**Background**

Owners of large private pools want the floor, walls and waterline cleaned without a cable in the water or a person at the edge. We need a cordless tracked pool cleaning robot for pools up to 6 x 20 m and 2.5 m deep. The maker moulds and assembles plastic components on its own lines. It will sell the robot in the premium range, where reliability counts for more than the last saving in cost.

**Goals**

- Clean the floor and climb the walls to the waterline, finding its own way.
- Pass once over a 120 m² floor within 2 hours.
- Run 6 hours on the floor, or 3 hours with walls included, on one charge.
- Scrub as well as suck: move at least 12 m³/h, keep back dirt down to 0.15 mm, and hold at least 2.8 L or 1 kg of wet dirt.
- Be emptied by one person without tools. The owner must also be able to renew the tracks and the scrubbing surface.
- Stop its drives when out of the water.

**Constraints**

- Volume: 20,000 a year.
- Size: at most 550 x 450 x 300 mm. Dry mass: at most 13.5 kg.
- Supply: 25.2 V lithium battery carried on board, 110 W at most.
- Protection: IP68. Any sealed space must pass a leak test at 0.5 bar.
- Lifting: it is pulled out nose first by hand or with a pole hook, still full of water, with 220 N at the grip.
- Environment: chlorinated or salt water with sand in it, 10 to 35 °C, and strong sun between runs.
- Tooling: no mould may need more than four side actions.
- Finish: there is no paint line for plastics, so colour has to come from the material.

---

**What has to stay dry**

The first question is how much of the robot to seal. A sealed hull between the tracks would be about 460 mm long, 278 wide and 137 high. Less its rounded ends and the room for a brush, that is nearly 15 L before any lid is added. At the 13.5 kg limit it floats. I therefore let the hull flood and keep one dry box at the rear for the motors, battery and main board. The touch panel and the range sensors are potted.

The box is tested at 0.5 bar. Its floor spans 128 mm. Taken as a strip, a bare 3.6 mm floor would see 0.05 x 128²/8 = 102 N·mm per mm of width, or 47 MPa, which is about the strength of PC-ABS. Ribs 9 mm high at 18 mm pitch bring that down to about 20 MPa. The cover has wider rib spacing and comes to about 27 MPa. The pressure lifts the cover with about 1,680 N, or 120 N on each of 14 screws. The plastic is flame retardant because it holds 28 lithium cells. A valve opens at 0.2 bar, so the leak test has to be made through its hole before it goes in. Its nut sits inside the cover, out of reach once the box is closed, so it is glued there first.

**Three shafts through the wall**

Each track needs a motor, and so does the pump. A separate brush motor would add a sealed shaft. It would also add some 19 W, when the pump (75 W) and two drives (19 W each) already make 113 W. The brushes therefore take their power from the tracks.

Each drive gearmotor gives 0.9 N·m at 115 rpm. A 14-tooth pinion meshes with a 75-tooth ring gear inside the rear wheel, 5.36:1. With 90% efficiency that gives 4.3 N·m at 21.5 rpm, or about 11 m/min. A motor on the wheel's own axis would need all that reduction in its gearbox, would carry the track's tension in its bearings, and would stand where the battery goes.

The track turns the front wheel. That wheel's ring gear drives a brush half at 115 rpm, in the same sense as the wheel. The fin tips move at 0.59 m/s against 0.18 m/s of travel, so they scrub the floor rather than roll on it. If each brush takes 0.3 N·m, it costs 0.3 x 5.36/0.9 = 1.8 N·m at the wheel. The remaining 2.5 N·m pulls at the middle of the belt's thickness and gives 2.5/0.082 = 30 N per track, 60 N in all, against a weight in water that I mean to keep under 10 N.

All three motors sit behind the same die-cast aluminium flange. It seals with an O-ring and two lip seals, and it leads the motor's heat into the water. The wheels turn on HDPE bushes, because ball bearings do not last in sandy water.

**Leading the suction through the basket**

Water enters a 140 x 24 mm slot in the floor, lifts a flap, passes the mesh and leaves upward through an axial impeller. A bottom hatch would mean turning over a wet 12 kg machine, so the basket lifts out of the top. The lid swings 120° forward, out of its way. The shells' seams would leak air and water into the suction, so a well surrounds the basket and a hood joins it to the pump. The hood's collar clears the basket by 0.4 mm, and a rubber lip under it closes that gap.

The blades have 27 mm pitch and turn at 2,800 rpm. They would advance the water at 1.26 m/s through 4,200 mm², or 19 m³/h without slip. I expect about 15.

**Staying on the wall**

At 15 m³/h the jet leaves at about 1 m/s and presses the robot on with only 4 N. At 10 N of weight and a friction of 0.5, the tracks need 20 N. The other 16 N must come from 1.2 kPa of suction under the 78 x 170 mm between the skirts. The skirts' gates and open ends, about 5,300 mm², give only 0.85 kPa at a discharge coefficient of 0.6; they must shrink to under 4,500 mm². This is the least certain point of the design.

Weight in water therefore matters more than dry mass. Four foam floats give about 9 N of lift. Two stainless plates ahead of the middle balance the battery, and I will set their weight once the first machine has been weighed in water.

**Pieces and how they are made**

At 20,000 a year every plastic piece is injection moulded, so the walls are drafted and bosses are cored.

- Chassis, side frames and well are glass-filled PP, which is stiff and hardly takes up water.
- Outer shells are ASA coloured in the mass, since they lie in the sun and nothing can be painted.
- Wheels are acetal. Pinions and impeller are glass-filled nylon.
- The basket is PP and uses all four permitted side actions, one for each windowed wall.
- Tracks are TPU, moulded endless and 7.2 mm short, so they tighten as they are stretched on.
- Brush skins, skirts, flaps and the collar's lip are pressed rubber. Cell links are stamped.

Motors, lip seals, O-rings, butyl cord, range sensors and connectors are bought.

The grip is a bar across the deck's nose. Fingers or a hook reach behind it from a recess. Two posts, 104 mm apart, carry the pull into the chassis. A hook at the recess's end puts up to 212 N on one, about 6 MPa of shear in its hollow 37 mm². Post and bar must be worked out in bending, then pull tested.

**Leads, assembly and service**

Motor and battery wires never leave the box. Outside leads plug into six sealed M8 sockets in the cover and run along the hull, clear of gears and basket. The wires inside hang in loops, so the cover can stand 100 mm above the box while they are plugged in.

The box is filled, closed and leak tested on the bench, gets its valve and is screwed into the chassis. Well, hood and impeller follow, with butyl cord pressed in before and after the hood, then the basket and shells. The shell screws go in while the sides are open. Brushes, side frames, gears, wheels, tracks, side covers and wheel caps come last.

To change a track, the owner prises off two wheel caps and springs the belt past the side cover, which laps its inner teeth by up to 3.5 mm. A brush skin is a slit mat that unbuttons and peels off.

**Against the brief**

- Size: met, 495 x 395 x 265 mm of 550 x 450 x 300.
- Dry mass: met, 12.0 of 13.5 kg.
- Volume: the processes suit it; the lines' capacity is to be tested.
- Floor in 2 hours: 11 m/min over 0.24 m of brush is 2.6 m²/min, or 46 minutes without overlap. To be tested with the guidance, which uses four infrared sensors and an inertial sensor.
- Walls and waterline: short of grip on paper, for the reason above; to be tested with tighter skirts.
- Run time: not shown on the floor. For 12 m³/h the pump takes 75 x (12/15)³ = 38.4 W, the electronics 2 W and the brushes alone 1.8/4.3 of the drives' 38 W: 56 W before any travel. Common 2.6 Ah cells would hold 262 Wh and last 4.7 hours at that, so the pack has dearer 3.5 Ah cells of the same size: 25.2 x 14 = 353 Wh, or 6.3 hours. With walls I estimate 75 W and 4.7 hours. Both to be tested; the floor figure has little margin, and over 58.8 W it needs lighter brushes or a bigger pack.
- 110 W: met by a limit in the controller. The motors at full load and 2 W of electronics would make 115 W, so it slows the pump until the pack gives no more than 110 W. With both drives at full load that leaves the pump 110 - 38 - 2 = 70 W, or 14.7 m³/h instead of 15.
- 25.2 V: met, seven cells in series.
- Flow: to be tested.
- Filtering: the mesh is 100 micron, but water from the flooded hull could slip past the basket through the 0.4 mm gap at the collar. That gap would pass 0.15 mm dirt, so a rubber lip under the collar leans on the basket, at the cost of a stiffer pull. The basket tapers, so the lip drags only on the first 30 mm of its way out. Under the hood, a slit of up to 0.5 mm between well and box cover and 0.3 mm of play round the cover's ribs would let such dirt past too; butyl cord closes both. The well's foot and the hood's rim still lie dry and need cord too. To be tested.
- Dirt: 3.2 L against 2.8 L, met; 1 kg to be tested.
- Emptying without tools: met. Renewing the wear parts: the brush skins peel off by hand; the force to prise off the caps and spring a track off is to be tested.
- Stop in air: two electrodes hold the drives off. Inside the hull, which comes up full of water, they would stay wet, so they stand at the two ends of the touch panel, flush with its lens. They are soldered to the panel's potted board and share its lead. They are 160 mm apart, so that a wet film joins them less easily. There they leave the water early in a lift, yet stay under, about 55 mm behind the brush's axis, while the brush scrubs the waterline. The drives run only as long as the board keeps reporting water. To be tested.
- IP68 and 0.5 bar: to be tested. Both lip seals face the water, so pressure from inside can lift them; the inner one must be turned round. Sand at the lip seals will decide their life; the 316 shafts may need hardened sleeves.
- 220 N at the grip: to be tested.
- Sun, pool water and temperature: materials chosen for them, ageing to be tested. The painted A380 flanges need a low-copper alloy against salt water.
- Four side actions and no paint on plastics: met, the basket's four being the most.
- Cost: not costed.

Two gaps in the scrubbing stay open: about 15 mm on the centre line, where the brushes are supported, and about 70 mm at each side, mostly under the tracks. Passes must overlap to cover them; the strip along the walls is to be put to the buyer.

design.py (build123d, millimetres) builds the pieces and their assembly, and ends with product, the parts list, where each made piece names the folder of its shop programs. Its other words: bodies: what moves as one, the first standing still; joins: how the copies of a body hold; joints: a tree, each at 0 in the pose drawn; after: joints that move first; holds_by: the pair that keeps a setting, or hand, or load; stops: copies that meet at the end of a range; couples: gears, screws, belts and cables; rolls: how it runs on the floor; cables: drawn only; order: each copy with the way it comes from, and how far; show: about six seconds of the product at work; comes_out: pulls right out; along: threaded on before the wire is fixed; limbs: a latch, tab or flap that bends as part of its piece; yearly: how many are made in a year; spec: the ratings, loads, sizes and flows of such a product; drives: what moves each axis; tools: tool points with their payload. Part 1 of 3:

FILE: design.py
"""Cordless tracked pool cleaner. X forward, Y left, Z up; the origin lies on the floor midway between the axles.
Pieces of the running gear are drawn with x forward, y up and z outward from the centre plane."""

import math
from functools import cache

from build123d import *


# Moulding and fastening
DRAFT = 0.6
WALL = 2.8
RIB = 2
SEAM_GAP = 0.3
SCREW, SMALL_SCREW, WHEEL_SCREW = (3.5, 13), (2.9, 9.5), (4.2, 16)  # thread-forming, A4
PILOT, SMALL_PILOT, WHEEL_PILOT = 2.8, 2.3, 3.4
CLEAR, SMALL_CLEAR, WHEEL_CLEAR = 3.9, 3.3, 4.6
BOSS, SMALL_BOSS = 8, 6.6
PILOT_DEPTH, SMALL_PILOT_DEPTH = 11, 8
FRAME_CLEAR, DOWEL_D = 4.6, 3.6  # the frames float on their screws; moulded dowels locate the shells
PLUG_D, PLUG_HEAD = 4, 5.4  # pull-through plugs of the rubber pieces

# Tracks and wheels
AXLE_X, AXLE_Z = 153, 87
TRACK_IN, TRACK_OUT = 156, 197
TREAD_H, TREAD_W, TREAD_BEVEL = 3, 7.4, 7
WHEEL_R = 80.3
RUN_TEETH, WHEEL_TEETH = 25, 42
COG_H, COG_ROOT, COG_TIP = 5.3, 7, 5  # inner teeth of the track
TRACK_STRETCH = 7.2  # the belt is drawn as moulded, this much shorter than its way round the wheels; stretched on, it pulls with 45 N
TRACK_X = AXLE_X - TRACK_STRETCH / 4
WEB_Z, WEB_T, DRUM_END, DRUM_R = 167.2, 3, 188, 74.6
SPOKES, SPOKE_W, WINDOW_R = 6, 14, (30, 60)
STUB_D, STUB_END, BUSH_D, BUSH_FLANGE, HUB_D = 24, 184, 30, 1.5, 37
BUSH_LUG_R, BUSH_LUG_TURN, DISC_PEG_R, DISC_T = 17, 60, 6.9, 3
CAP_R, CAP_Z, CAP_T = 78, 195, 2.3
HOOK_TURN, HOOK_W, BARB = -24, 10, 0.8
STAR = [(27, 3), (69, 0), (56, -16)]  # radius and angle of one arm's corners
STAR_T = 2.5
STAR_PEG, PEG_D, PEG_HOLE = (48, -10), 3, 3.4
WHEEL_LEAN = 2 * 360 / WHEEL_TEETH

# Gearing
MODULE, RING_TEETH, PINION_TEETH, SHIFT, BACKLASH = 2, 75, 14, 0.25, 0.3
BRUSH_SHIFT = 0  # thinner, shorter teeth: the track draws the front wheel toward the brush gear, and the nylon swells
CENTRES = MODULE * (RING_TEETH - PINION_TEETH) / 2
SHAFT_D, SHAFT_FLAT, SHAFT_END, PINION_END = 8, 3, 162.6, 165.6
GEAR_HUB_D, LAND_Y, PINION_HUB, BRUSH_HUB = 14, 1.7, 140.6, 150.5  # each hub grips two flats, from here to the shaft's end
MOTOR_Z, MOTOR_Y, MOTOR_D, MOTOR_L, MOTOR_PCD = 62, 118.6, 42, 94, 35
MOTOR_X = -AXLE_X + math.sqrt(CENTRES**2 - (AXLE_Z - MOTOR_Z) ** 2)
MOTOR_WALL, SPIGOT_D, SEAL_D, SEAL_W = 4.4, 12, 16, 5
FLANGE_D, FLANGE_T, NOSE_D, NOSE_L, FOOT_D, NOSE_DRAFT = 54, 3, 22, 25, 7.6, 1.2
SPIGOT_BORE, SEAL_SEAT, SEAL_END, NOSE_BORE = SPIGOT_D + 0.1, MOTOR_WALL + 0.5, 16, 17
FLANGE_RING, RING_GROOVE = (45, 2), (2.6, 1.5)  # O-ring; width and depth of its groove
SLEEVE_D, SLEEVE_L, SLEEVE_PRESS, SLEEVE_SEAT = 10, 9, 0.05, BRUSH_HUB - 1.3

# Brush
BRUSH_Z, BRUSH_R, BRUSH_IN, BRUSH_OUT = 45.2, 49, 3, 135.5  # the thin fins reach 3.8 below the tracks, and bend on the floor as they come round
BRUSH_X = AXLE_X + math.sqrt(CENTRES**2 - (AXLE_Z - BRUSH_Z) ** 2)
FINS, FIN_ROOT, FIN_TIP, FIN_BEVEL = 24, 2.4, 1.4, 9
LAP_KEY, LAP_TURN = 180, -90
LAP_W, LAP_T, LAP_GAP, LAP_NOTCH = 14, 1.4, 1.2, 14
LIP_SLOT, LIP_BARB, FLOOD_HOLE = 6.6, 1.2, (10, 16.5)  # the mat's edges button into a slot of the cores; diameter and radius of the holes that flood them
CORE_R, SKIN_T, CORE_FLANGE_R, CORE_FLANGE_T = 26, 3.5, 32, 2
CORE_KEYS, CORE_HUB = 3, (10.5, 26.5)
JOURNAL_D, JOURNAL_PLAY, JOURNAL_END, AXLE_START, CHAMFER = 6, 0.06, 13.5, 0.5, 0.5
CLIP_Z, CLIP_GROOVE, CLIP_D, CLIP_T, CLIP_MOUTH = 139, (6, 0.75), 12, 0.7, 5.26  # DIN 6799, just inside the frame's bearing
AXLE_SHOULDER, AXLE_HOLE = BRUSH_OUT + CORE_FLANGE_T - CORE_HUB[0], (10, 7)  # drilled and tapped M3
HANGER_SCREWS = [161, 174]

# Chassis
TUB_WALL, TUB_Y, TUB_Z, TUB_R, FLOOR_Z = 3.4, 139, 151, 77.5, 14
BAY_Z, MOUTH_Z, MOUTH_Y, MOUTH_R = 98, 93.5, 137, 6
BAY = [(131, 0), (131, FLOOR_Z), (143, 28, 10), (146, BAY_Z, 8), (219, BAY_Z, 6), (232, MOUTH_Z), (260, MOUTH_Z), (260, 0)]
LEDGE_T, LEDGE_Y, SHELL_SCREW_Y, LUG_X, LUG_Z = 3, 150, 145.5, 212, 122
DECK_SCREWS, REAR_SCREWS = [-25, 70, 136], [-140, -68]
DECK_DOWEL, FASCIA_DOWEL, REAR_DOWEL = 22, 104, -124
FRAME_IN, FRAME_OUT, FRAME_RIM = 150.5, 154, 140
FRAME_SCREWS = [(-188, 112), (-168, 44), (-128, 124), (-47, 45), (-47, 128), (48, 45), (112, 44), (118, 122), (184, 118)]
NOSE_SLOT, LEAD_HOLE, PLUG_HOLES, FRAME_DOWEL = 25, (40, 76), (12, 20), (100, MOTOR_Z)  # the holes pass a straight and an angled plug
INTAKE_X, INTAKE_W, INTAKE_L, INTAKE_R, THROAT_Z = 55, 24, 140, 5, 27
GASKET_IN, GASKET_OUT, GASKET_T = 2.3, 11, 6  # very soft foam, squeezed by a third
SKIRT_X, SKIRT_L, SKIRT_PLUGS = [22, 88], 170, [-72, -36, 0, 36, 72]
SKIRT_T, GATES, GATE_W, GATE_PITCH = 2.2, 4, 30, 40
DRAIN_X, DRAIN_Y, FLOOD_Y, DRAIN_L, DRAIN_W = -21, 52, 112, 40, 28  # flaps drain the well, open slots flood the hull
WEIGHT_X, WEIGHT_Y, WEIGHT_Z, WEIGHT, WEIGHT_R, WEIGHT_HOLES, WEIGHT_HOLE = 64, 115, 26, (82, 34, 4), 5, 56, 4.8
FLOAT_X, FLOAT_Y, FLOAT_Z, FLOAT_RIBS, LEAD_Y = (-8, 126), (96, 135), (86, 157), [18, 110], 112

# Side covers
SIDE_X, SIDE_Y, SIDE_R, SIDE_IN, SIDE_Z, TRIM_T = (-116, 113), (8.5, 164.5), 80.6, 188.6, 195, 2
SIDE_CREASE = [(-70, 29), (113, 16)]
SIDE_WINDOW = (27, 56, 117.5, 132)
SIDE_SCREWS, SIDE_REST, SIDE_WELL = [(-74, 39), (-56, 100), (6, 143), (78, 146)], (70, 28), 3.6
TRIM_PEGS = [(-64, 72), (-28, 128), (44, 150)]
FRAME_RIB, SIDE_FLOAT_X, SIDE_FLOAT_Y, SIDE_FLOAT_T, SIDE_FLOAT_HOLE = 12, (-66, 25), (84, 157), 25.6, 14  # a float lies on the frame's ribs behind each cover

# Upper shells
SEAM_X = -51
HULL_R, HULL_Y, DECK_R, DECK_Y, DECK_END = 81, 154, 75, 140.6, 136.5
DECK_Z = AXLE_Z + DECK_R
SHELF_Z, SHELF_TILT, COWL_Z = 203, 9, 228
RECESS = [(90, 146), (80, 146), (71, 146), (64, 144), (58, 139.5), (53, 133), (49, 124), (46, 113), (44, 100)]  # angle from the front axle, half width
PLINTH, PLINTH_H = [(121, 119), (55, 135), (SEAM_X, 137)], 1.2
HANDLE_X, HANDLE_Y, HANDLE_Z, HANDLE_RIM = (160, 205), 86, 112, 2.4
REACH_X, REACH_Y, REACH_FOOT, BAR_POST = 219, 48, 105, (210.5, 52)  # the room behind the handle's bar, and the posts that lead its load into the chassis
BRACE_X, BRACE_Y = 215, 83  # a channel ties each end of the bar to the corner of the handle's pocket
LENS, LENS_T, LENS_BOW = [(121.5, 119), (156, 107)], 1.6, (130, 64)
LENS_CORNER, LENS_EDGE = 3, 0.9
PANEL_X, LAMPS, LAMP_PITCH = 143, 7, 22.5
PANEL_Y, PANEL_FLOOR, PANEL_Z, PANEL, PANEL_R, PANEL_LEAD = 86, 156, 157.6, (18, 166), 2, 76
ELECTRODES, ELECTRODE_D = (-80, 80), 3  # y on the panel's board, far apart so that a wet film hardly joins them
EYE_Y, EYE_TILT, EYE_W, EYE_H, EYE_BLEND = 111, 25, 42, 28, 4
POD_X, POD_Z, POD_WALL, POD_LUG, POD_LUG_T = 190, 121, 2, (182, 13, 108.6), 2.6
SENSOR, PANE_T = (24, 12, 9), 1.6
SLOT_X, SLOT_Y, SLOT_Z, LID_BEVEL = -28, 50, 237, (5, 1.4)
FINGER_Y, FINGER_Z = (14, 40), 256  # windows under the front edge of the slot
STRIPE_X, STRIPE_W, STRIPE_SEAT = (SLOT_X + 0.2, 121), (12, 15), 1
PUMP_X, OUTLET_R, GRILLE_Z, GRILLE_H, COLLAR_Z = -97, 36, 262.6, 6, 247
GRILLE_RINGS = [9.5, 18.5, 27.5]
VENTS, VENT_W = 2, 6
COWL_SCREWS, COWL_SEAT = [(-66, 76), (-118, 50)], 246
PORT_X, PORT_Z, PORT_D, PORT_WALL = -241.5, 104, 16, 3.6
HINGE_X, HINGE_Z, HINGE_PIN, HINGE_PRESS, KNUCKLE_R, LID_OPEN = 128.6, 179, (3, 35), 0.04, 3, 120.5
HINGE_SCREW, HINGE_HEEL, HINGE_CHEEK, HINGE_PLAY, KNUCKLE_ROOM = (114, 24.5), 104.5, 7, 0.15, 0.3
LEAF_SCREWS, LEAF_SCREW_Y, LEAF_W, LEAF_Z, LEAF_T, LEAF_WEB = [74, 96], 8.5, 26, 231, 3.6, 3.6
LATCH_W, LATCH_T, LATCH_SCREW, LATCH_Z, CATCH_Z, CATCH_RAMP, LATCH_BEND = 26, 2.6, (-37, 7), 212, 235, 55, 5

# Basket
BASKET_X, BASKET_Y, BASKET_Z, BASKET_R, BASKET_WALL, BASKET_DRAFT = (-40, 102), 86, (21.4, 186), 30, 2.4, 1
MESH_Z, MESH_T, MESH_LAP = (30, 138), 0.3, 4
CHIMNEY_Z, FLAP_PLUGS, GRIP_Z, CATCH_SLOT = 80, [-48, 0, 48], 222, (152, 169)
CATCH_W, CATCH_BARB, GRIP_T = 18, 2.2, 3.4

# Dry box, battery and pump
BOX_X, BOX_Y, BOX_Z, BOX_R, BOX_WALL = (-193, -65), 119.5, (28, 118), 10, 3.6
BOX_FLANGE, GROOVE, GROOVE_W, GROOVE_H, CORD, COVER_FLANGE, ROOF_Z = 14.5, 3.9, 3.9, 2.3, 3, 4, 143
BOX_SCREWS = [(x, y) for x in (-203.5, -54.5) for y in (-108, -54, 0, 54, 108)] + [(x, y) for x in (-180, -130) for y in (-130, 130)]
BOX_FEET = [(x, y) for x in (-168, -78) for y in (-102, 102)]
BOX_RIB, FLOOR_RIBS, ROOF_RIBS = (2.6, 9), [18 * k for k in range(-5, 6)], [0] + [side * y for y in (20, 40, 62, 86) for side in (1, -1)]  # thickness and height; y of each
CELL_D, CELL_L, CELL_PITCH, SERIES, PARALLEL, HOLDER_T, LINK_T, PAD_T = 18.4, 65, 19.8, 7, 4, 10, 0.3, 3
PACK_X, PACK_W, PACK_H = -156, SERIES * CELL_PITCH + 2, PARALLEL * CELL_PITCH + 2
LINK_SLOT, PAD = (5, 1), (CELL_L - 1, PACK_W - 20, 4)
PROTECTION_X = -94
PACK_Z = BOX_Z[0] + BOX_WALL + 2 + PACK_H / 2
TRAY_Z, TRAY_T, TRAY_FOOT = PACK_Z + PACK_H / 2 + 2, 2.6, 42
TRAY_LEGS = [(x, y) for x in (-180, -140) for y in (-82, 82)]
BOARD_X, BOARD_Z, BOARD, BOARD_R, BOARD_T = -160, 126, (60, 220), 6, 1.6
BOARD_SCREWS = [(x, y) for x in (-25, 25) for y in (-104, 0, 104)]
PUMP_D, PUMP_L, PUMP_Z = 57, 56, 172
IMPELLER_Z, IMPELLER_H, IMPELLER_R, BLADES, BLADE_SPAN, BLADE_PITCH = 204, 22, 38.4, 3, 90, 27
BLADE_T, BLADE_FORM = (2.8, 1.8), [0.46, 0.85, 0.98, 1, 0.95, 0.86, 0.74, 0.6, 0.46]  # thickness at root and tip; its share at even steps from nose to tail
PUMP_SHAFT = IMPELLER_Z + IMPELLER_H - 3 - PUMP_Z
DUCT_Z, DUCT_R, DUCT_WALL, DUCT_FOOT, DUCT_FLOOR = (194, 254), 39.1, 3.6, 158, 2.6
GUARD_RINGS, GUARD_SPOKES = [21, 30], 6
DUCT_LEGS = [(PUMP_X + 50 * math.cos(math.radians(a)), 50 * math.sin(math.radians(a))) for a in (75, 180, -75)]
SOCKETS = {name: (x, side * 74) for side, names in ((-1, ("right front", "right side", "charger")), (1, ("left front", "left side", "panel"))) for name, x in zip(names, (-83, -101, -119))}
M8_THREAD, M8_STUB, M8_HEAD, M8_PLUG, M8_ELBOW = 8, 7, 3, (10.5, 32), (13, 22)  # M8 x 1 connectors, IEC 61076-2-104
RELIEF_VALVE = (-100, -102)
PLUGS = {"right sensors": -92, "charger": -77, "right drive": -60, "battery": -41, "pump": 36, "left drive": 59, "panel": 76, "left sensors": 92}  # y on the board's front edge
LEAD_D, WIRE_D = 4, 2.4

# Filter well and pump hood, which lead all of the pump's suction through the basket
WELL_X, WELL_Y, WELL_R, WELL_WALL, WELL_BACK, WELL_STEP, WELL_TOP = (-47.6, 110), 94, 14, 2.6, -58.8, 127, ROOF_Z + BOX_WALL
WELL_FEET = [(x, y) for x in (WELL_X[0] + 10, WELL_X[1] - 10) for y in (10 - WELL_Y, WELL_Y - 10)]
HOOD_T, HOOD_R, WING_X, WING_Y, WING_Z, HOOD_COLLAR, BASKET_PLAY = 2.6, 58.6, (-70, -24), 93, 172, 5, 0.4
COLLAR_LIP, BEAD = (0.8, 2.4, 22), 3  # thickness, height and lean of the lip, which ends above the basket's windows; size of the butyl bead round the hood
HOOD_SCREWS = [(WELL_X[1] + 5.5, y) for y in (-60, 60)]


def shelf(x):
    """Height of the sloping joint between deck and lid."""
    return SHELF_Z - (x - SEAM_X) * math.tan(math.radians(SHELF_TILT))


def lid_crown(x, y):
    return 266 - ((x + 10) / 24) ** 2 - (y / 78) ** 2 * (3 + ((x + 50) / 42) ** 2)


def cowl_crown(x, y):
    return 263.3 - ((x + 70) / 50) ** 2 - (y / 78) ** 2 * 4


def level(z):
    return lambda x, y: z


def sloped(at_seam, at_nose, bow=0):
    return lambda x, y: at_seam + (at_nose - at_seam) * (t := (x - SEAM_X) / 187) + 4 * bow * t * (1 - t)


def under(crown, at_seam, at_nose):
    return lambda x, y: crown(x, y) - at_seam - (at_nose - at_seam) * max((x - SEAM_X) / 180, 0) ** 3


# Contours of the sculpted shells, from the foot up: x of the tip, half width at the seam, greatest half width, fullness, height
LID_ROWS = [(137.5, 104, 114, 0.48, sloped(195, 165)), (137, 103, 113, 0.48, sloped(214, 182, 2)), (136.5, 102, 112, 0.48, sloped(226, 189, 10)), (131, 100, 106, 0.47, sloped(230, 191, 12)),
            (130.5, 98, 103, 0.47, sloped(236, 199, 12)), (130, 93, 94, 0.47, under(lid_crown, 8, 17)), (128.5, 87, 87, 0.47, under(lid_crown, 0, 5)), (123, 79, 80, 0.47, lid_crown),
            (98, 65, 66, 0.45, lid_crown), (50, 48, 49, 0.45, lid_crown), (-2, 30, 30, 0.45, lid_crown), (-54, 10, 10, 0.45, level(262.6))]
TURRET_ROWS = [(131, 122, 146, 0.66, level(150)), (129, 116, 134, 0.63, level(161)), (124.6, 108, 119, 0.55, sloped(171, 165)), (124.4, 103, 111, 0.5, sloped(190, 171)), (124, 100, 107, 0.49, sloped(213, 182))]
HUMP_ROWS = [(-245, 134, 136, 0.72, level(70)), (-244, 133, 135, 0.72, level(92)), (-243, 132, 134, 0.72, level(116)), (-236, 131, 133, 0.7, level(140)), (-217, 127, 130, 0.68, level(160)),
             (-200, 110, 117, 0.68, level(173)), (-178, 104, 105, 0.64, level(190)), (-160, 101, 100, 0.52, level(208)), (-157, 100, 98, 0.45, level(222)), (-156, 99, 97, 0.44, level(238))]
COWL_ROWS = [(-157.5, 100.5, 98.5, 0.45, level(218)), (-156, 99, 97, 0.44, level(236)), (-154, 95, 93, 0.43, level(247)), (-148, 88, 85, 0.41, cowl_crown), (-130, 70, 68, 0.38, cowl_crown),
             (-103, 52, 51, 0.35, cowl_crown), (-75, 32, 32, 0.35, cowl_crown), (-48, 10, 10, 0.35, level(263))]


# ---- Sketches and features

def polar(radius, angle, x=0, y=0):
    return x + radius * math.cos(math.radians(angle)), y + radius * math.sin(math.radians(angle))


def lean(height, angle=DRAFT):
    return abs(height) * math.tan(math.radians(angle))


def outline(points):
    """A polygon; a third number rounds that corner."""
    face = Face(Wire.make_polygon([p[:2] for p in points]))
    for x, y, radius in (p for p in points if len(p) > 2 and p[2]):
        face = face.fillet_2d(radius, [face.vertices().sort_by_distance((x, y, 0))[0]])
    return face if face.normal_at().Z > 0 else -face


def oblong(x0, x1, y0, y1, radius=0):
    return outline([(x0, y0, radius), (x1, y0, radius), (x1, y1, radius), (x0, y1, radius)])


def centred(length, width, radius=0, x=0, y=0):
    return oblong(x - length / 2, x + length / 2, y - width / 2, y + width / 2, radius)


def disc(diameter, x=0, y=0):
    return Face(Wire.make_circle(diameter / 2, Plane((x, y, 0))))


def flatted(diameter, flat, sides=(1,)):
    """The section of a shaft with a flat toward +x, or toward each of these sides."""
    return disc(diameter).cut(*(oblong(side * flat, side * diameter, -diameter, diameter) for side in sides)).face()


def stadium(radius, reach=AXLE_X):
    """The side view of what lies within radius of the line between the axles."""
    with BuildSketch() as sketch:
        with Locations((0, AXLE_Z)):
            SlotCenterToCenter(2 * reach, 2 * radius)
    return sketch.face()


def grown(face, by):
    wider = Face(face.outer_wire().offset_2d(by))
    return wider if wider.normal_at().Z > 0 else -wider


def block(x0, x1, y0, y1, z0, z1):
    return Solid.make_box(abs(x1 - x0), abs(y1 - y0), abs(z1 - z0), Plane((min(x0, x1), min(y0, y1), min(z0, z1))))


def rise(face, z0, z1, draft=DRAFT):
    """The face at z0, extruded to z1 and narrowing by the draft."""
    way = (0, 0, abs(z1 - z0))
    face = face if face.normal_at().Z > 0 else -face
    solid = Solid.extrude_taper(face, way, draft) if draft else Solid.extrude(face, way)
    return (solid if z1 > z0 else solid.mirror(Plane.XY)).moved(Pos(0, 0, z0))


def across(face, y0, y1):
    """A side view (x, z), extruded from y0 to y1."""
    return Solid.extrude(Plane.XZ.offset(-y0) * face, (0, y1 - y0, 0))


def post(x, y, root, tip, diameter, draft=DRAFT):
    """A drafted boss or core, with its diameter at the tip."""
    return Solid.make_cone(diameter / 2 + lean(tip - root, draft), diameter / 2, abs(tip - root), Plane((x, y, root), x_dir=(1, 0, 0), z_dir=(0, 0, tip - root)))


def pin(x, y, z0, z1, diameter):
    return Solid.make_cylinder(diameter / 2, abs(z1 - z0), Plane((x, y, min(z0, z1))))


def turned(profile):
    """A profile of (radius, z), revolved about z."""
    return Solid.revolve(Plane.XZ * outline(profile), 360, Axis.Z)


def pilot(x, y, mouth, floor, diameter=PILOT):
    """The cored hole of a thread-forming screw, with its lead-in."""
    step = math.copysign(0.4, floor - mouth)
    return turned([(0, mouth), (diameter / 2 + 0.4, mouth), (diameter / 2 + 0.03, mouth + step), (diameter / 2 + 0.03 - lean(floor - mouth), floor), (0, floor)]).moved(Pos(x, y))


def rib(a, b, root, tip, thickness=RIB):
    """A drafted rib from a to b, with its thickness at the root."""
    run = Vector(*b) - Vector(*a)
    return rise(oblong(0, run.length, -thickness / 2, thickness / 2), root, tip).moved(Pos(*a) * Rot(0, 0, math.degrees(math.atan2(run.Y, run.X))))


def around(shape, count, start=0):
    return [shape.moved(Rot(0, 0, start + k * 360 / count)) for k in range(count)]


def both(shapes):
    """The shapes and their twins across the centre plane."""
    return [*shapes, *(shape.mirror(Plane.XZ) for shape in shapes)]


def gear(teeth, tip, root, play, shift=SHIFT):
    """An involute outline with a tooth toward +x; play widens the tooth at the pitch circle."""
    pressure, pitch = math.radians(20), MODULE * teeth / 2
    base = pitch * math.cos(pressure)
    involute = lambda r: math.tan(a := math.acos(min(base / r, 1))) - a
    half = lambda r: math.degrees((MODULE * (math.pi / 2 + 2 * shift * math.tan(pressure)) + play) / (2 * pitch) + involute(pitch) - involute(r))
    radii, edges = (root, (root + tip) / 2, tip), []
    for k in range(teeth):
        at = k * 360 / teeth
        up, down = [polar(r, at - half(r)) for r in radii], [polar(r, at + half(r)) for r in radii[::-1]]
        edges += [Edge.make_three_point_arc(*up), Edge.make_line(up[-1], down[0]), Edge.make_three_point_arc(*down), Edge.make_line(down[-1], polar(root, at + 360 / teeth - half(root)))]
    return Face(Wire(edges))


def blend(points, t, degree):
    """The point at t, from 0 to 1, of the even B-spline that has these corners."""
    spans = len(points) - degree
    knots = [min(max(k - degree, 0), spans) / spans for k in range(len(points) + degree + 1)]
    first = min(max(int(t * spans), 0), spans - 1)
    near = points[first:first + degree + 1]
    for r in range(1, degree + 1):
        shares = [(t - knots[first + j]) / (knots[first + j + degree + 1 - r] - knots[first + j]) for j in range(r, degree + 1)]
        near = [a + (b - a) * share for a, b, share in zip(near, near[1:], shares)]
    return near[0]


def contour(row, heel, u):
    """A point of a U-shaped contour that starts and ends at x = heel."""
    tip, seam_half, half, full, height = row
    side = [(heel, seam_half), (heel + 0.25 * (tip - heel), half), (heel + (0.45 + 0.55 * full) * (tip - heel), half), (tip, full * half)]
    x, y, _ = blend([Vector(x, -y) for x, y in side] + [Vector(x, y) for x, y in side[::-1]], u, 3)
    return Vector(x, y, height(x, y))


@cache
def sculpt(name, wall=0):
    """The body skinned over a shell's contours, or with wall the room inside it. It runs past the seam."""
    rows = {"lid": LID_ROWS, "turret": TURRET_ROWS, "hump": HUMP_ROWS, "cowl": COWL_ROWS}[name]
    way = 1 if rows[0][0] > SEAM_X else -1
    heel, steps, marks, tiny = SEAM_X - way * 12, 7 * (len(rows) - 2), 30, 0.004
    meridian = cache(lambda u: [contour(row, heel, u) for row in rows])
    spot = lambda u, v: blend(meridian(u), v, 2)
    sections = []
    for v in (k / steps for k in range(steps + 1)):
        sections.append([])
        for u in (i / marks for i in range(marks + 1)):
            outward = (spot(u + tiny, v) - spot(u - tiny, v)).cross(spot(u, v + 10 * tiny) - spot(u, v - 10 * tiny)).normalized() * way
            x, y, z = spot(u, v) - outward * wall
            x = heel if u in (0, 1) else x
            if v in (0, 1):
                z = rows[-int(v)][4](x, y) - wall * (v == 1 and name in ("lid", "cowl"))
            sections[-1].append(Vector(x, y, z))
    skin = Face.make_surface_from_array_of_points(sections, tol=0.05, min_deg=3, max_deg=3)
    *flanks, first, last = sorted(skin.edges(), key=lambda edge: abs((edge @ 0.5).X - heel) > 0.1)
    chords = [Edge.make_line(edge @ 0, edge @ 1) for edge in (first, last)]
    body = Solid(Shell([skin, Face(Wire([first, chords[0]])), Face(Wire([last, chords[1]])), Face(Wire(flanks + chords))]))
    return body if body.volume > 0 else Solid(body.wrapped.Reversed())


def above_shelf(lift=0):
    return across(outline([(x, shelf(x) + lift) for x in (-120, 300)] + [(300, 400), (-120, 400)]), -250, 250)


def before_seam(foot):
    """The room of a shell in front of the seam, drafted upward from its foot."""
    return rise(oblong(SEAM_X + SEAM_GAP, 300, -HULL_Y, HULL_Y), foot, 280)


def behind_seam(foot):
    return rise(oblong(-300, SEAM_X - SEAM_GAP, -HULL_Y, HULL_Y), foot, 280)


def hull(radius):
    return across(stadium(radius), -200, 200)


# ---- Running gear

def track_stations():
    """Where each tread stands on the inside of the belt, with its y pointing outward."""
    runs = [Pos(side * (k * 2 * TRACK_X / RUN_TEETH - TRACK_X), AXLE_Z + side * WHEEL_R) * Rot(0, 0, 90 - side * 90) for side in (1, -1) for k in range(RUN_TEETH)]
    bends = [Pos(side * TRACK_X, AXLE_Z) * Rot(0, 0, 90 - side * 90 - k * 360 / WHEEL_TEETH) * Pos(0, WHEEL_R) for side in (1, -1) for k in range(WHEEL_TEETH // 2)]
    return runs + bends


def make_track():
    base = AXLE_Z - WHEEL_R - TREAD_H
    crest = base + TREAD_H - 0.05
    side_view = outline([(-TRACK_IN, 1), (-TRACK_IN, base + 0.8), (-TRACK_IN - 2, crest), (TREAD_BEVEL - TRACK_OUT, crest), (-TRACK_OUT, base + 0.5), (-TRACK_OUT, 1)])
    tread = Solid.extrude(Plane((-TREAD_W / 2, 0, 0), x_dir=(0, 0, -1), z_dir=(1, 0, 0)) * side_view, (TREAD_W, 0, 0))
    cog = rise(outline([(-COG_ROOT / 2, 0.5), (-COG_TIP / 2, -COG_H), (COG_TIP / 2, -COG_H), (COG_ROOT / 2, 0.5)]), WEB_Z + WEB_T + 0.6, DRUM_END - 0.6, 0)
    with BuildPart() as track:
        with BuildSketch(Plane.XY.offset(TRACK_IN)):
            add(stadium(WHEEL_R + base, TRACK_X))
            add(stadium(WHEEL_R, TRACK_X), mode=Mode.SUBTRACT)
        extrude(amount=TRACK_OUT - TRACK_IN)
        add([part.moved(station) for station in track_stations() for part in (tread, cog)])
    return track.part


def wheel_windows():
    inner, outer = WINDOW_R
    with BuildSketch() as windows:
        Circle(outer)
        Circle(inner, mode=Mode.SUBTRACT)
        with PolarLocations(outer / 2, SPOKES, HOOK_TURN + 180 / SPOKES):
            Rectangle(outer + 2, SPOKE_W, mode=Mode.SUBTRACT)
    return windows.faces()


def make_wheel():
    web_top, hub_in, hub_out, bore = WEB_Z + WEB_T, FRAME_OUT + BUSH_FLANGE + 0.3, STUB_END - 0.3, BUSH_D / 2 + 0.15
    pitch = MODULE * RING_TEETH / 2
    tooth = outline([(DRUM_R - 1, -2.2), (WHEEL_R - 0.05, -1.7), (WHEEL_R - 0.05, 1.7), (DRUM_R - 1, 2.2)])
    with BuildPart() as wheel:
        with BuildSketch(Plane.XZ):
            add(outline([(bore + 0.5, hub_in), (HUB_D / 2, hub_in), (HUB_D / 2 + lean(WEB_Z - hub_in), WEB_Z), (pitch - 3, WEB_Z), (pitch - 3, TRACK_IN),
                         (WHEEL_R - lean(web_top - TRACK_IN), TRACK_IN), (WHEEL_R, web_top), (DRUM_R, web_top), (DRUM_R - lean(DRUM_END - web_top), DRUM_END),
                         (DRUM_R - WALL + lean(DRUM_END - web_top), DRUM_END), (DRUM_R - WALL, web_top), (HUB_D / 2, web_top), (HUB_D / 2 - lean(hub_out - web_top), hub_out),
                         (bore - lean(hub_out - hub_in), hub_out), (bore, hub_in + 0.5)]))
        revolve(axis=Axis.Z)
        # ring gear
        add(rise(gear(RING_TEETH, pitch + MODULE * (SHIFT + 1.2), pitch + MODULE * (SHIFT - 0.9), BACKLASH / 2), TRACK_IN, WEB_Z).cut(pin(0, 0, hub_in, WEB_Z, 2 * WINDOW_R[1])), mode=Mode.SUBTRACT)
        # teeth that pull the track
        add(around(rise(tooth, web_top, DRUM_END), WHEEL_TEETH, 180 / WHEEL_TEETH))
        add(around(rib((HUB_D / 2 - 1, 0), (DRUM_R - 2, 0), web_top, hub_out - 2, 2.4), SPOKES, HOOK_TURN + 180 / SPOKES))
        add([rise(window, WEB_Z, web_top, 0) for window in wheel_windows()], mode=Mode.SUBTRACT)
    return wheel.part


def make_wheel_bush():
    outer, inner, shoulder = BUSH_D / 2, STUB_D / 2 + 0.1, FRAME_OUT + BUSH_FLANGE
    with BuildPart() as bush:
        with BuildSketch(Plane.XZ):
            add(outline([(inner + 0.5, FRAME_OUT), (20, FRAME_OUT), (20, shoulder), (outer, shoulder), (outer - lean(STUB_END - shoulder), STUB_END - 0.6),
                         (outer - 0.9, STUB_END), (inner - lean(STUB_END - FRAME_OUT), STUB_END), (inner, FRAME_OUT + 0.5)]))
        revolve(axis=Axis.Z)
        add(around(pin(BUSH_LUG_R, 0, FRAME_OUT - 3, FRAME_OUT, PEG_D), 2))
    return bush.part


def make_wheel_disc():
    with BuildPart() as keeper:
        with BuildSketch(Plane.XY.offset(STUB_END)):
            Circle(20)
            Circle(WHEEL_CLEAR / 2, mode=Mode.SUBTRACT)
        extrude(amount=DISC_T)
        add(around(pin(DISC_PEG_R, 0, STUB_END - 2.8, STUB_END, PEG_D - 0.2), 2))
    return keeper.part


def hook_windows():
    """The openings, under the star, through which the mould forms the cap's barbs."""
    return around(across(outline([(WINDOW_R[0] - 4, WEB_Z - 0.4), (WINDOW_R[0] - BARB, WEB_Z - 0.4), (WINDOW_R[0] + 0.1, WEB_Z), (WINDOW_R[0] + 0.5, CAP_Z + 3), (WINDOW_R[0] - 5, CAP_Z + 3)]), -HOOK_W / 2, HOOK_W / 2), 3, HOOK_TURN)


def make_wheel_cap():
    inside, edge, spigot = CAP_Z - CAP_T, WINDOW_R[0], DRUM_R - WALL - 0.2
    hook = outline([(edge + 0.45, inside + 1), (edge + 0.1, WEB_Z), (edge - BARB, WEB_Z - 0.4), (edge - BARB, WEB_Z - 0.9), (edge + 0.6, WEB_Z - 3.5), (edge + 1.8, WEB_Z - 3.5), (edge + 2.7, inside + 1)])
    with BuildPart() as cap:
        with BuildSketch(Plane.XZ):
            add(outline([(0, CAP_Z), (CAP_R - 8, CAP_Z, 2), (CAP_R - 5, TRACK_OUT, 2), (CAP_R - 0.2, TRACK_OUT, 2.5), (CAP_R, DRUM_END), (CAP_R - 2.2, DRUM_END), (CAP_R - 2.4, inside + 1.2),
                         (spigot - 0.1, inside + 1.2), (spigot - 0.3, DRUM_END - 3), (spigot - 1.7, DRUM_END - 3), (spigot - 1.9, inside), (0, inside)]))
        revolve(axis=Axis.Z)
        add(around(across(hook, -HOOK_W / 2, HOOK_W / 2) & rise(centred(100, HOOK_W - 0.2), inside + 1, WEB_Z - 4), 3, HOOK_TURN))
        add(hook_windows() + around(pin(*polar(*STAR_PEG), inside, CAP_Z, PEG_HOLE), 3), mode=Mode.SUBTRACT)
    return cap.part


def make_star():
    with BuildPart() as star:
        add(rise(outline([polar(radius, angle - 120 * arm) for arm in range(3) for radius, angle in STAR]), CAP_Z, CAP_Z + STAR_T, 0))
        chamfer(star.faces().sort_by(Axis.Z)[-1].edges(), 1.5)
        add(rise(outline([polar(radius, angle - 120 * arm) for arm in range(3) for radius, angle in ((17, 4), (40, -14))]), CAP_Z + STAR_T - 0.5, CAP_Z + STAR_T, 0), mode=Mode.SUBTRACT)
        add(around(pin(*polar(*STAR_PEG), CAP_Z - 3, CAP_Z, PEG_D), 3))
    return star.part


def hubbed_pinion(hub_end, shift):
    pitch = MODULE * PINION_TEETH / 2
    tip, root = pitch + MODULE * (shift + 1), pitch + MODULE * (shift - 1.25)
    with BuildPart() as pinion:
        add([rise(gear(PINION_TEETH, tip, root, -BACKLASH / 2, shift), TRACK_IN, PINION_END), post(0, 0, TRACK_IN, hub_end, GEAR_HUB_D)])
        add(turned([(6.8, PINION_END), (7, TRACK_IN + 2.6), (root - 2.4, TRACK_IN + 2.6), (root - 2.2, PINION_END)]), mode=Mode.SUBTRACT)
        # the bore is drafted, but for four parallel lands that bear on the edges of the flats
        lands = [block(x * (SHAFT_FLAT + 0.03), x * 5, y * LAND_Y, y * 5, hub_end, SHAFT_END) - rise(centred(12, 2 * LAND_Y + 0.5), hub_end, SHAFT_END) for x in (1, -1) for y in (1, -1)]
        add([post(0, 0, hub_end, SHAFT_END, SHAFT_D + 0.05).cut(*lands), post(0, 0, hub_end, hub_end + 1.2, SHAFT_D - 1.2, 50)], mode=Mode.SUBTRACT)
        with Locations((0, 0, PINION_END)):
            CounterSinkHole(1.7, 3.4, 4, 90)  # ISO 10642 M3
    return pinion.part


def make_pinion():
    return hubbed_pinion(PINION_HUB, SHIFT)


def make_brush_gear():
    return hubbed_pinion(BRUSH_HUB, BRUSH_SHIFT)


def brush_keys(width, height, z0, z1):
    return around(rise(oblong(CORE_R - 1.5, CORE_R + height, -width / 2, width / 2), z0, z1), CORE_KEYS, 0)


def make_brush_skin():  # a mat that is buttoned round the cores, and peels off by hand
    start, end = BRUSH_IN + CORE_FLANGE_T, BRUSH_OUT
    middle, root, half, under_wall = (start + end) / 2, CORE_R + SKIN_T, LIP_SLOT / 2 - 0.1, CORE_R - 3.2
    waist = CORE_R - lean(middle - start)
    side_view = outline([(root - 1, start), (root + 3, start), (BRUSH_R, start + 3, 2), (BRUSH_R, end - FIN_BEVEL, 3), (root + 3, end), (root - 1, end)])
    fin = across(side_view, -3, 3) & rise(outline([(root - 1, -FIN_ROOT / 2), (BRUSH_R - 0.02, -FIN_TIP / 2), (BRUSH_R - 0.02, FIN_TIP / 2), (root - 1, FIN_ROOT / 2)]), start, end, 0)
    lip = [(root + LAP_T, LAP_W / 2), (root - 2, LAP_W / 2), (root - 2, half), (under_wall, half), (under_wall, half + LIP_BARB), (under_wall - 0.8, half + LIP_BARB), (under_wall - 3.2, half - 1)]
    with BuildPart() as skin:
        with BuildSketch(Plane.XZ):
            add(outline([(CORE_R, start), (root, start), (root, end), (CORE_R, end), (waist, middle)]))
        revolve(axis=Axis.Z)
        add(around(fin, FINS, LAP_KEY + 180 / FINS)[1:-1])
        # the two edges of the mat, between two missing fins
        add(around(rise(outline(lip + [(x, -y) for x, y in lip[::-1]]), start + LAP_NOTCH, end - LAP_NOTCH, 0), 1, LAP_KEY))
        add(around(block(0, BRUSH_R, -LAP_GAP / 2, LAP_GAP / 2, start, end), 1, LAP_KEY), mode=Mode.SUBTRACT)
        add(brush_keys(4.2, 1.6, start, middle) + brush_keys(4.2, 1.6, end, middle), mode=Mode.SUBTRACT)
    return skin.part


def make_brush_core():  # one of the two halves that plug a skin; only its flange shows
    length = (BRUSH_OUT - BRUSH_IN - CORE_FLANGE_T) / 2 + CORE_FLANGE_T - 0.2
    web, hub_end, outer, wall = *CORE_HUB, CORE_R - 0.05, 2.6
    with BuildPart() as core:
        with BuildSketch(Plane.XZ):
            add(outline([(outer - wall, 0), (CORE_FLANGE_R, 0), (CORE_FLANGE_R, CORE_FLANGE_T), (outer, CORE_FLANGE_T), (outer - lean(length - CORE_FLANGE_T), length),
                         (outer - wall + lean(length - web), length), (outer - wall - 0.1, web + wall), (7.2, web + wall), (7, hub_end), (0, hub_end), (0, web), (outer - wall - lean(web), web)]))
        revolve(axis=Axis.Z)
        add(brush_keys(4, 1.5, CORE_FLANGE_T, length - 20))
        add(rise(flatted(SHAFT_D + 0.45, SHAFT_FLAT + 0.22), web, hub_end), mode=Mode.SUBTRACT)
        add(around(block(CORE_R - 5, CORE_R + 1, -LIP_SLOT / 2, LIP_SLOT / 2, CORE_FLANGE_T + LAP_NOTCH - 0.5, length), 1, LAP_KEY), mode=Mode.SUBTRACT)
        add(around(post(FLOOD_HOLE[1], 0, web + wall, web, FLOOD_HOLE[0]), 4, 45), mode=Mode.SUBTRACT)
    return core.part


def make_brush_axle():
    radius, journal, (deep, threaded) = SHAFT_D / 2, JOURNAL_D / 2 - JOURNAL_PLAY, AXLE_HOLE
    with BuildPart() as axle:
        with BuildSketch(Plane.XZ):
            add(outline([(0, AXLE_START), (journal - CHAMFER, AXLE_START), (journal, AXLE_START + CHAMFER), (journal, JOURNAL_END), (radius - CHAMFER, JOURNAL_END), (radius, JOURNAL_END + CHAMFER),
                         (radius, SHAFT_END - CHAMFER), (radius - CHAMFER, SHAFT_END), (1.5, SHAFT_END), (1.5, SHAFT_END - threaded), (1.25, SHAFT_END - threaded), (1.25, SHAFT_END - deep), (0, SHAFT_END - deep - 0.75)]))
        revolve(axis=Axis.Z)
        with BuildSketch(Plane.XZ):
            add(oblong(CLIP_GROOVE[0] / 2, radius + 1, CLIP_Z, CLIP_Z + CLIP_GROOVE[1]))
        revolve(axis=Axis.Z, mode=Mode.SUBTRACT)
        add([block(SHAFT_FLAT, 5, -5, 5, 0, AXLE_SHOULDER), *around(block(SHAFT_FLAT, 5, -5, 5, BRUSH_HUB - 0.5, SHAFT_END), 2)], mode=Mode.SUBTRACT)
    return axle.part


def make_brush_hanger():  # the support between the brush halves
    blade, first, last = 1.8, *HANGER_SCREWS
    side_view = outline([(first - 5, BAY_Z), (first - 5, 72, 6), (*polar(11, 235, BRUSH_X, BRUSH_Z), 0), (*polar(13, -35, BRUSH_X, BRUSH_Z), 7), (BRUSH_X + 10, BRUSH_Z + 12), (last + 16, BAY_Z)])
    foot = oblong(first - 5, last + 16, BAY_Z - 2.6, BAY_Z)
    with BuildPart() as hanger:
        for side in (1, -1):
            add([rise(side_view, 0, side * blade), post(BRUSH_X, BRUSH_Z, 0, side * (JOURNAL_END - 0.5), 12), rise(foot, 0, side * 6)])
        add([pin(x, 0, BAY_Z - 1, BAY_Z - SMALL_PILOT_DEPTH - 2, SMALL_BOSS).moved(Rot(-90, 0, 0)) for x in HANGER_SCREWS])
        add([post(BRUSH_X, BRUSH_Z, side * JOURNAL_END, 0, JOURNAL_D) for side in (1, -1)] + hanger_pilots(), mode=Mode.SUBTRACT)
    return hanger.part


def hanger_pilots():
    return [pilot(0, 0, BAY_Z, BAY_Z - SMALL_PILOT_DEPTH, SMALL_PILOT).moved(Pos(x, 0, 0) * Rot(-90, 0, 0)) for x in HANGER_SCREWS]


def frame_outline():
    lower = stadium(HULL_R - 0.5) & oblong(-300, 300, 10, AXLE_Z - 0.2)
    return (stadium(TUB_R) & oblong(-300, 300, 10, 200)).face().fuse(lower.face()).clean().face()


def slot_cover(inset=0):
    return oblong(MOTOR_X - NOSE_SLOT / 2 - 3 + inset, MOTOR_X + NOSE_SLOT / 2 + 3 - inset, MOTOR_Z + NOSE_D / 2 + 5 + inset, TUB_Z - LEDGE_T - 1 - inset, 5 - inset)


def make_side_frame():
    plate, axles = frame_outline(), [(side * AXLE_X, AXLE_Z) for side in (1, -1)]
    lower = (stadium(HULL_R - 0.5) & oblong(-300, 300, 10, AXLE_Z - 0.2)).face()
    inner = (stadium(HULL_R - 0.5 - WALL) & oblong(-300, 300, 10 + WALL, 120)).face()
    motor, brush, mouth = (MOTOR_X, MOTOR_Z), (BRUSH_X, BRUSH_Z), TUB_Y + 0.3
    rails = [WHEEL_R - COG_H - 2.2, COG_H + 2.2 - WHEEL_R]
    with BuildPart() as frame:
        add(rise(plate, FRAME_IN, FRAME_OUT))
        add(rise(lower, FRAME_IN, FRAME_RIM) - rise(inner, FRAME_RIM, FRAME_IN))
        # stub axles, the brush's bearing, the socket that centres the frame on the motor's nose, and the posts of the side cover
        add([rise(disc(STUB_D, x, y), FRAME_OUT, STUB_END) for x, y in axles] + [post(*brush, FRAME_IN, FRAME_RIM, SLEEVE_D + 6), post(*brush, FRAME_IN, SLEEVE_SEAT - WALL, 22), post(*motor, FRAME_IN, mouth, NOSE_D + 6)]
            + [post(x, y, FRAME_OUT, SIDE_IN, 9) for x, y in [*SIDE_SCREWS, SIDE_REST]] + [rise(slot_cover(), FRAME_IN, mouth)])
        # rails that carry the track's runs, and ribs
        add([rib((-88, AXLE_Z + y), (88, AXLE_Z + y), FRAME_OUT, DRUM_END - 1, 3.2) for y in rails])
        add([rib((x, AXLE_Z + rails[0]), (x, AXLE_Z + rails[1]), FRAME_OUT, FRAME_OUT + FRAME_RIB, 2.4) for x in (-34, 20, 60)] + [rib((-68, y), (68, y), FRAME_OUT, FRAME_OUT + 10, 2.4) for y in (60, 110)])
        add([rib(polar(STUB_D / 2 - 2, angle, side * AXLE_X, AXLE_Z), polar(52, angle, side * AXLE_X, AXLE_Z), FRAME_IN, FRAME_IN - 7, 2.4)
             for side, angles in ((1, (12, 90, 165, 215, 265)), (-1, (22, 95, 180, 220, 295))) for angle in angles])
        add([rise(oblong(x - 5.5, x + 5.5, 0, z), FRAME_RIM, FRAME_IN - 1) for x, z in shell_screws()], mode=Mode.SUBTRACT)  # ways for the driver of the shell screws
        add([post(x, y, FRAME_IN - 8, STUB_END - 3, STUB_D - 6.4) - post(x, y, STUB_END, STUB_END - 14, 9) for x, y in axles], mode=Mode.SUBTRACT)
        add([pilot(x, y, STUB_END, STUB_END - 14, WHEEL_PILOT) for x, y in axles] + [pin(*brush, FRAME_RIM, SLEEVE_SEAT, SLEEVE_D - SLEEVE_PRESS), post(*brush, FRAME_OUT, SLEEVE_SEAT, 16)]
            + [pilot(*motor, mouth, FRAME_IN, NOSE_D + 0.45), pin(*motor, FRAME_IN, FRAME_OUT, NOSE_BORE), rise(centred(BOSS + 1.6, BOSS + 0.3, BOSS / 2, *FRAME_DOWEL), FRAME_IN, FRAME_OUT, 0)]
            + [pin(*polar(DISC_PEG_R, angle, x, y), STUB_END - 3, STUB_END, PEG_D) for x, y in axles for angle in (0, 180)]
            + [pin(*polar(BUSH_LUG_R, angle, x, y), FRAME_IN, FRAME_OUT, PEG_D + 0.2) for x, y in axles for angle in (BUSH_LUG_TURN, BUSH_LUG_TURN + 180)]
            + [pin(x, y, FRAME_IN, FRAME_OUT, FRAME_CLEAR) for x, y in FRAME_SCREWS] + [pin(*LEAD_HOLE, FRAME_IN, FRAME_OUT, PLUG_HOLES[1])]
            + [rise(slot_cover(WALL), FRAME_OUT, mouth + WALL)], mode=Mode.SUBTRACT)
        add([post(x, y, FRAME_IN, SIDE_IN - 11, 4.4) + pilot(x, y, SIDE_IN, SIDE_IN - 11) for x, y in [*SIDE_SCREWS, SIDE_REST]], mode=Mode.SUBTRACT)
    return frame.part


def side_outline(inset=0):
    face = oblong(SIDE_X[0] + inset, SIDE_X[1] - inset, SIDE_Y[0] + inset, SIDE_Y[1] - inset)
    return face.cut(*(disc(2 * (SIDE_R + inset), side * AXLE_X, AXLE_Z) for side in (1, -1))).face()


def make_side_cover():
    inside, (x0, x1, y0, y1), (start, end) = SIDE_Z - WALL, SIDE_WINDOW, SIDE_CREASE
    eye = ((x0 + x1) / 2, (y0 + y1) / 2)
    facet = Pos(*start, SIDE_Z) * Rot(0, 0, math.degrees(math.atan2(end[1] - start[1], end[0] - start[0]))) * Rot(4, 0, 0) * block(-80, 220, -40, 0, 0, 8)
    with BuildPart() as cover:
        add(rise(side_outline(), SIDE_IN, SIDE_Z))
        add(rise(side_outline(2), SIDE_IN, inside), mode=Mode.SUBTRACT)
        add(facet & rise(outline([start, (130, start[1]), (130, 0), (-130, 0)]), inside, SIDE_Z + 1, 0), mode=Mode.SUBTRACT)
        # screw wells and the sensor's seat
        add([post(x, y, inside, SIDE_IN, 12) for x, y in SIDE_SCREWS] + [post(*SIDE_REST, inside, SIDE_IN, 4.5), pin(*SIDE_REST, SIDE_IN - 3, SIDE_IN, PILOT - 0.2)])
        add(rise(centred(SENSOR[0] + 3.6, SENSOR[1] + 3.6, 1.8, *eye), inside, inside - 3, 0) - rise(centred(SENSOR[0] + 0.2, SENSOR[1] + 0.2, 0, *eye), inside, inside - 3, 0))
        add([post(x, y, SIDE_Z, SIDE_Z - SIDE_WELL, 7.6) + pin(x, y, SIDE_IN, SIDE_Z, CLEAR) for x, y in SIDE_SCREWS] + [pin(x, y, inside, SIDE_Z, PEG_HOLE) for x, y in TRIM_PEGS]
            + [rise(centred(SENSOR[0] - 3, SENSOR[1] - 3, 1, *eye), inside, SIDE_Z, 0)], mode=Mode.SUBTRACT)
    return cover.part

def make_arch_trim():
    x0, x1, y0, y1 = SIDE_WINDOW
    with BuildPart() as trim:
        with BuildSketch(Plane.XY.offset(SIDE_Z)):
            with BuildLine():
                Polyline((-115, 9), SIDE_CREASE[0])
                Spline(SIDE_CREASE[0], (-56, 68), (-36, 100), (-18, 113.5), (2, y0), tangents=[(0.25, 1), (1, 0)])
                Polyline((2, y0), (x0, y0), (x0, y1), (x1, y1), (x1, y0), (116, y0), (108, SIDE_Y[1] - 0.5), (4, SIDE_Y[1] - 0.5))
                TangentArc((4, SIDE_Y[1] - 0.5), (-19, 156), tangent=(-1, 0))
                Polyline((-19, 156), (-72, 113), (-80, 100), (-115, 40), (-115, 9))
            make_face()
            with Locations((AXLE_X, AXLE_Z), (-AXLE_X, AXLE_Z)):
                Circle(SIDE_R + 0.2, mode=Mode.SUBTRACT)
        extrude(amount=TRIM_T, dir=(0, 0, 1))
        add([pin(x, y, SIDE_Z - 3, SIDE_Z, PEG_D) for x, y in TRIM_PEGS])
    return trim.part


def left_hand(piece):
    with BuildPart() as twin:
        add(mirror(piece, Plane.YZ, mode=Mode.PRIVATE))
    return twin.part


def make_left_side_frame():
    return left_hand(make_side_frame())


def make_left_side_cover():
    return left_hand(make_side_cover())


def make_left_arch_trim():
    return left_hand(make_arch_trim())


def make_pane():
    x0, x1, y0, y1 = SIDE_WINDOW
    with BuildPart() as pane:
        with BuildSketch():
            RectangleRounded(x1 - x0 - 0.6, y1 - y0 - 0.6, 1)
        extrude(amount=PANE_T)
    return pane.part


# ---- Chassis and upper shells

def tub_section(inset=0):
    """The chassis seen from the side, inside its wall by inset."""
    bay = grown(outline(BAY), inset) if inset else outline(BAY)
    return ((stadium(TUB_R - inset) & oblong(-300, 300, FLOOR_Z + inset, TUB_Z)).face() - bay).face()


def tub_room(inset):
    """The room inside the chassis, open upward and over both ends."""
    section = tub_section(inset).fuse((oblong(-300, 300, AXLE_Z, 260) - grown(outline(BAY), inset)).face()).clean().face()
    return across(section, -200, 200) & tub_sides(inset)


def tub_sides(inset=0):
    return rise(centred(700, 2 * (TUB_Y - inset + lean(260 - TUB_Z))), 260, -20)


def intake(margin=0):
    return centred(INTAKE_W + 2 * margin, INTAKE_L + 2 * margin, INTAKE_R + margin, INTAKE_X)


def drain_plugs():
    return [(DRAIN_X + DRAIN_L / 2 + 8, DRAIN_Y + k * 12) for k in (-1, 0, 1)]


def bar_posts():
    return [(BAR_POST[0], side * BAR_POST[1]) for side in (1, -1)]


def weight_screws():
    return [(WEIGHT_X + side * WEIGHT_HOLES / 2, WEIGHT_Y) for side in (1, -1)]


def pod_screws():
    return [(POD_LUG[0], EYE_Y + side * POD_LUG[1]) for side in (1, -1)]


def sideways(shape):
    """A shape drawn as for the right side frame, in the frame of the product."""
    return shape.moved(Plane.XZ.location)


def ledge_slot(x, z, width=CLEAR):
    return rise(oblong(x - width / 2, x + width / 2, SHELL_SCREW_Y - CLEAR / 2, LEDGE_Y + 3, 1.8), z - LEDGE_T, z, 0)


def make_chassis():
    floor, ceiling, (socket, cheeks) = FLOOR_Z + TUB_WALL, BAY_Z + TUB_WALL, BOX_FEET[2:]
    bumper = (sculpt("hump", 0.3) & block(-300, -215, -200, 200, AXLE_Z - LEDGE_T, AXLE_Z)).faces().filter_by(Plane.XY).sort_by(Axis.Z)[-1].moved(Pos(0, 0, -AXLE_Z))
    ledges = [rise(oblong(-165, 165, TUB_Z - LEDGE_T, TUB_Z), TUB_Y - 2, LEDGE_Y, 0)] + [rise(centred(16, LEDGE_T, 0, side * (LUG_X - 2), LUG_Z - LEDGE_T / 2), TUB_Y - 2, LEDGE_Y, 0) for side in (1, -1)]
    with BuildPart() as tub:
        add(across(tub_section(), -200, 200) & tub_sides())
        add(across(outline([(182, TUB_Z), (205, DECK_END - 1.5), (240, DECK_END - 1.5), (240, TUB_Z)]), -200, 200), mode=Mode.SUBTRACT)
        add(rise(bumper, AXLE_Z - LEDGE_T, AXLE_Z, 0))
        add(both([sideways(shape) for shape in ledges + [post(x, y, TUB_Y - 3, FRAME_IN, BOSS) for x, y in FRAME_SCREWS] + [post(*FRAME_DOWEL, TUB_Y - 3, FRAME_OUT - 0.5, BOSS), post(*FRAME_DOWEL, FRAME_OUT - 0.5, FRAME_OUT + 0.5, BOSS - 1.4, 35)]]))
        add(tub_room(TUB_WALL), mode=Mode.SUBTRACT)
        # intake throat, rests of the basket, ribs under the floats, bosses of weights and pods
        add([rise(intake(2.4), floor, THROAT_Z)] + [rib((x, -32), (x, 32), floor, BASKET_Z[0], 2.4) for x in (BASKET_X[0] + 14, 8, BASKET_X[1] - 6)])
        add(both([rib((x, FLOAT_Y[0] + 0.8), (x, TUB_Y - 1.8), floor, FLOAT_Z[0], 3.4) for x in FLOAT_RIBS]
                 + [rib((x, FLOAT_Y[1] - 7), (x, TUB_Y - 1.8), floor, FLOAT_Z[0] + 12, 3.6) for x in (FLOAT_X[0] - 1.2, FLOAT_X[1] + 1.2)] + [post(x, y, floor, WEIGHT_Z, BOSS) for x, y in weight_screws()]
                 + [post(x, y, ceiling, POD_LUG[2], SMALL_BOSS) for x, y in pod_screws()]))
        # a socket locates one front foot of the dry box, and two cheeks the other
        add([post(*socket, floor, floor + 3, BOSS + 6) - post(*socket, floor + 3, floor, BOSS + 1.3, 10)] + [rib((way * 5.85, -5), (way * 5.85, 5), floor, floor + 3, 2.4).moved(Pos(*cheeks)) for way in (1, -1)])
        # eyes for the posts of the handle
        add([post(x, y, ceiling, ceiling + 3, BOSS + 6) for x, y in bar_posts()])
        add([rise(centred(BOSS + 1.6, BOSS + 0.4, 3), ceiling + 3, BAY_Z).moved(Pos(x, y) * Rot(0, 0, 90)) for x, y in bar_posts()], mode=Mode.SUBTRACT)
        add([rise(intake(), FLOOR_Z, THROAT_Z)] + [pin(x, y, FLOOR_Z, floor, CLEAR) for x, y in BOX_FEET + WELL_FEET] + [pin(x, 0, BAY_Z, ceiling, SMALL_CLEAR) for x in HANGER_SCREWS]
            + [pin(x, y, FLOOR_Z, floor, PLUG_D) for x in SKIRT_X for y in SKIRT_PLUGS], mode=Mode.SUBTRACT)
        add(both([rise(centred(6, DRAIN_W, 2, DRAIN_X + k * (DRAIN_L - 6) / 4, y), FLOOR_Z, floor) for k in range(-2, 3) for y in (DRAIN_Y, FLOOD_Y)] + [pin(x, y, FLOOR_Z, floor, PLUG_D) for x, y in drain_plugs()]
                 + [pilot(x, y, WEIGHT_Z, FLOOR_Z + 2) for x, y in weight_screws()] + [pilot(x, y, POD_LUG[2], POD_LUG[2] - SMALL_PILOT_DEPTH, SMALL_PILOT) for x, y in pod_screws()]
                 + [rise(centred(12, 14, 0, x, LEAD_Y), FLOAT_Z[0], FLOAT_Z[0] - 14) for x in FLOAT_RIBS]), mode=Mode.SUBTRACT)
        # what the side slides form: screw holes, the open slots of motor noses, shell screws and dowels, the sensor lead's hole
        add(both([sideways(pilot(x, y, FRAME_IN, FRAME_IN - PILOT_DEPTH)) for x, y in FRAME_SCREWS] + [sideways(post(*LEAD_HOLE, TUB_Y, TUB_Y - 6, PLUG_HOLES[0])), sideways(post(*FRAME_DOWEL, FRAME_OUT + 0.5, TUB_Y, 3.4))]
                 + [sideways(rise(centred(NOSE_SLOT, 200, NOSE_SLOT / 2 - 1, MOTOR_X, MOTOR_Z + 100 - NOSE_SLOT / 2), TUB_Y - 6, FRAME_IN, 0))]
                 + [ledge_slot(x, z) for x, z in shell_screws()] + [ledge_slot(REAR_DOWEL, TUB_Z), ledge_slot(DECK_DOWEL, TUB_Z, CLEAR + 3)]), mode=Mode.SUBTRACT)
    return tub.part


def shell_screws():
    """x, and the height of the ledge, of the screws that hold the upper shells on each side."""
    return [(x, TUB_Z) for x in DECK_SCREWS + REAR_SCREWS] + [(side * LUG_X, LUG_Z) for side in (1, -1)]


def shell_bosses(places, outer):
    """Bosses that hang from a shell down to the given heights, and their holes."""
    bosses = [post(x, SHELL_SCREW_Y, AXLE_Z + HULL_R, z, BOSS - 0.6) & outer for x, z in places]
    return both(bosses), both([pilot(x, SHELL_SCREW_Y, z, DECK_Z if z > LUG_Z else z + 15) for x, z in places])


def dowels(x, root, shoulder):
    """A pin on each side, which hangs from root and enters a hole or slot at the height shoulder."""
    tip = shoulder - LEDGE_T + 0.2
    return both([post(x, SHELL_SCREW_Y, root, tip + 0.8, DOWEL_D), post(x, SHELL_SCREW_Y, tip + 0.8, tip, DOWEL_D - 1.2, 36)])


def recess(margin=0):
    """The opening of the fascia, in which the deck lies; its sides slope at 40 degrees."""
    def section(angle, half, x=AXLE_X):
        points = [(radius, side * (half + margin + (radius - HULL_R) * 0.84)) for radius, side in ((DECK_R - 4, 1), (HULL_R + 4, 1), (HULL_R + 4, -1), (DECK_R - 4, -1))]
        return Wire.make_polygon([(*polar(radius, angle, x, AXLE_Z)[:1], y, polar(radius, angle, x, AXLE_Z)[1]) for radius, y in points])
    last = RECESS[-1][0]
    bend = Solid.make_loft([section(angle - margin * 0.6 * (90 - angle) / (90 - last), half) for angle, half in RECESS])
    return Solid.make_loft([section(*RECESS[0], x) for x in (SEAM_X - 9, AXLE_X)], True).fuse(bend)


def eye_openings():
    """The chamfered openings of the fascia in front of the sensor pods."""
    x, z = polar(HULL_R + 3, EYE_TILT, AXLE_X, AXLE_Z)
    funnel = Solid.make_loft([centred(EYE_H + 2 * way, EYE_W + 2 * way, 5 + way).outer_wire().moved(Pos(0, 0, depth)) for way, depth in ((2.4, 0), (-4.4, -9))], True)
    return both([funnel.moved(Pos(x, EYE_Y, z) * Rot(0, 90 - EYE_TILT, 0))])


def brush_mouth():
    """The round-cornered opening of the fascia over the brushes."""
    return Solid.extrude(Plane.YZ.offset(AXLE_X) * oblong(-MOUTH_Y, MOUTH_Y, AXLE_Z - 10, MOUTH_Z, MOUTH_R), (2 * HULL_R, 0, 0))
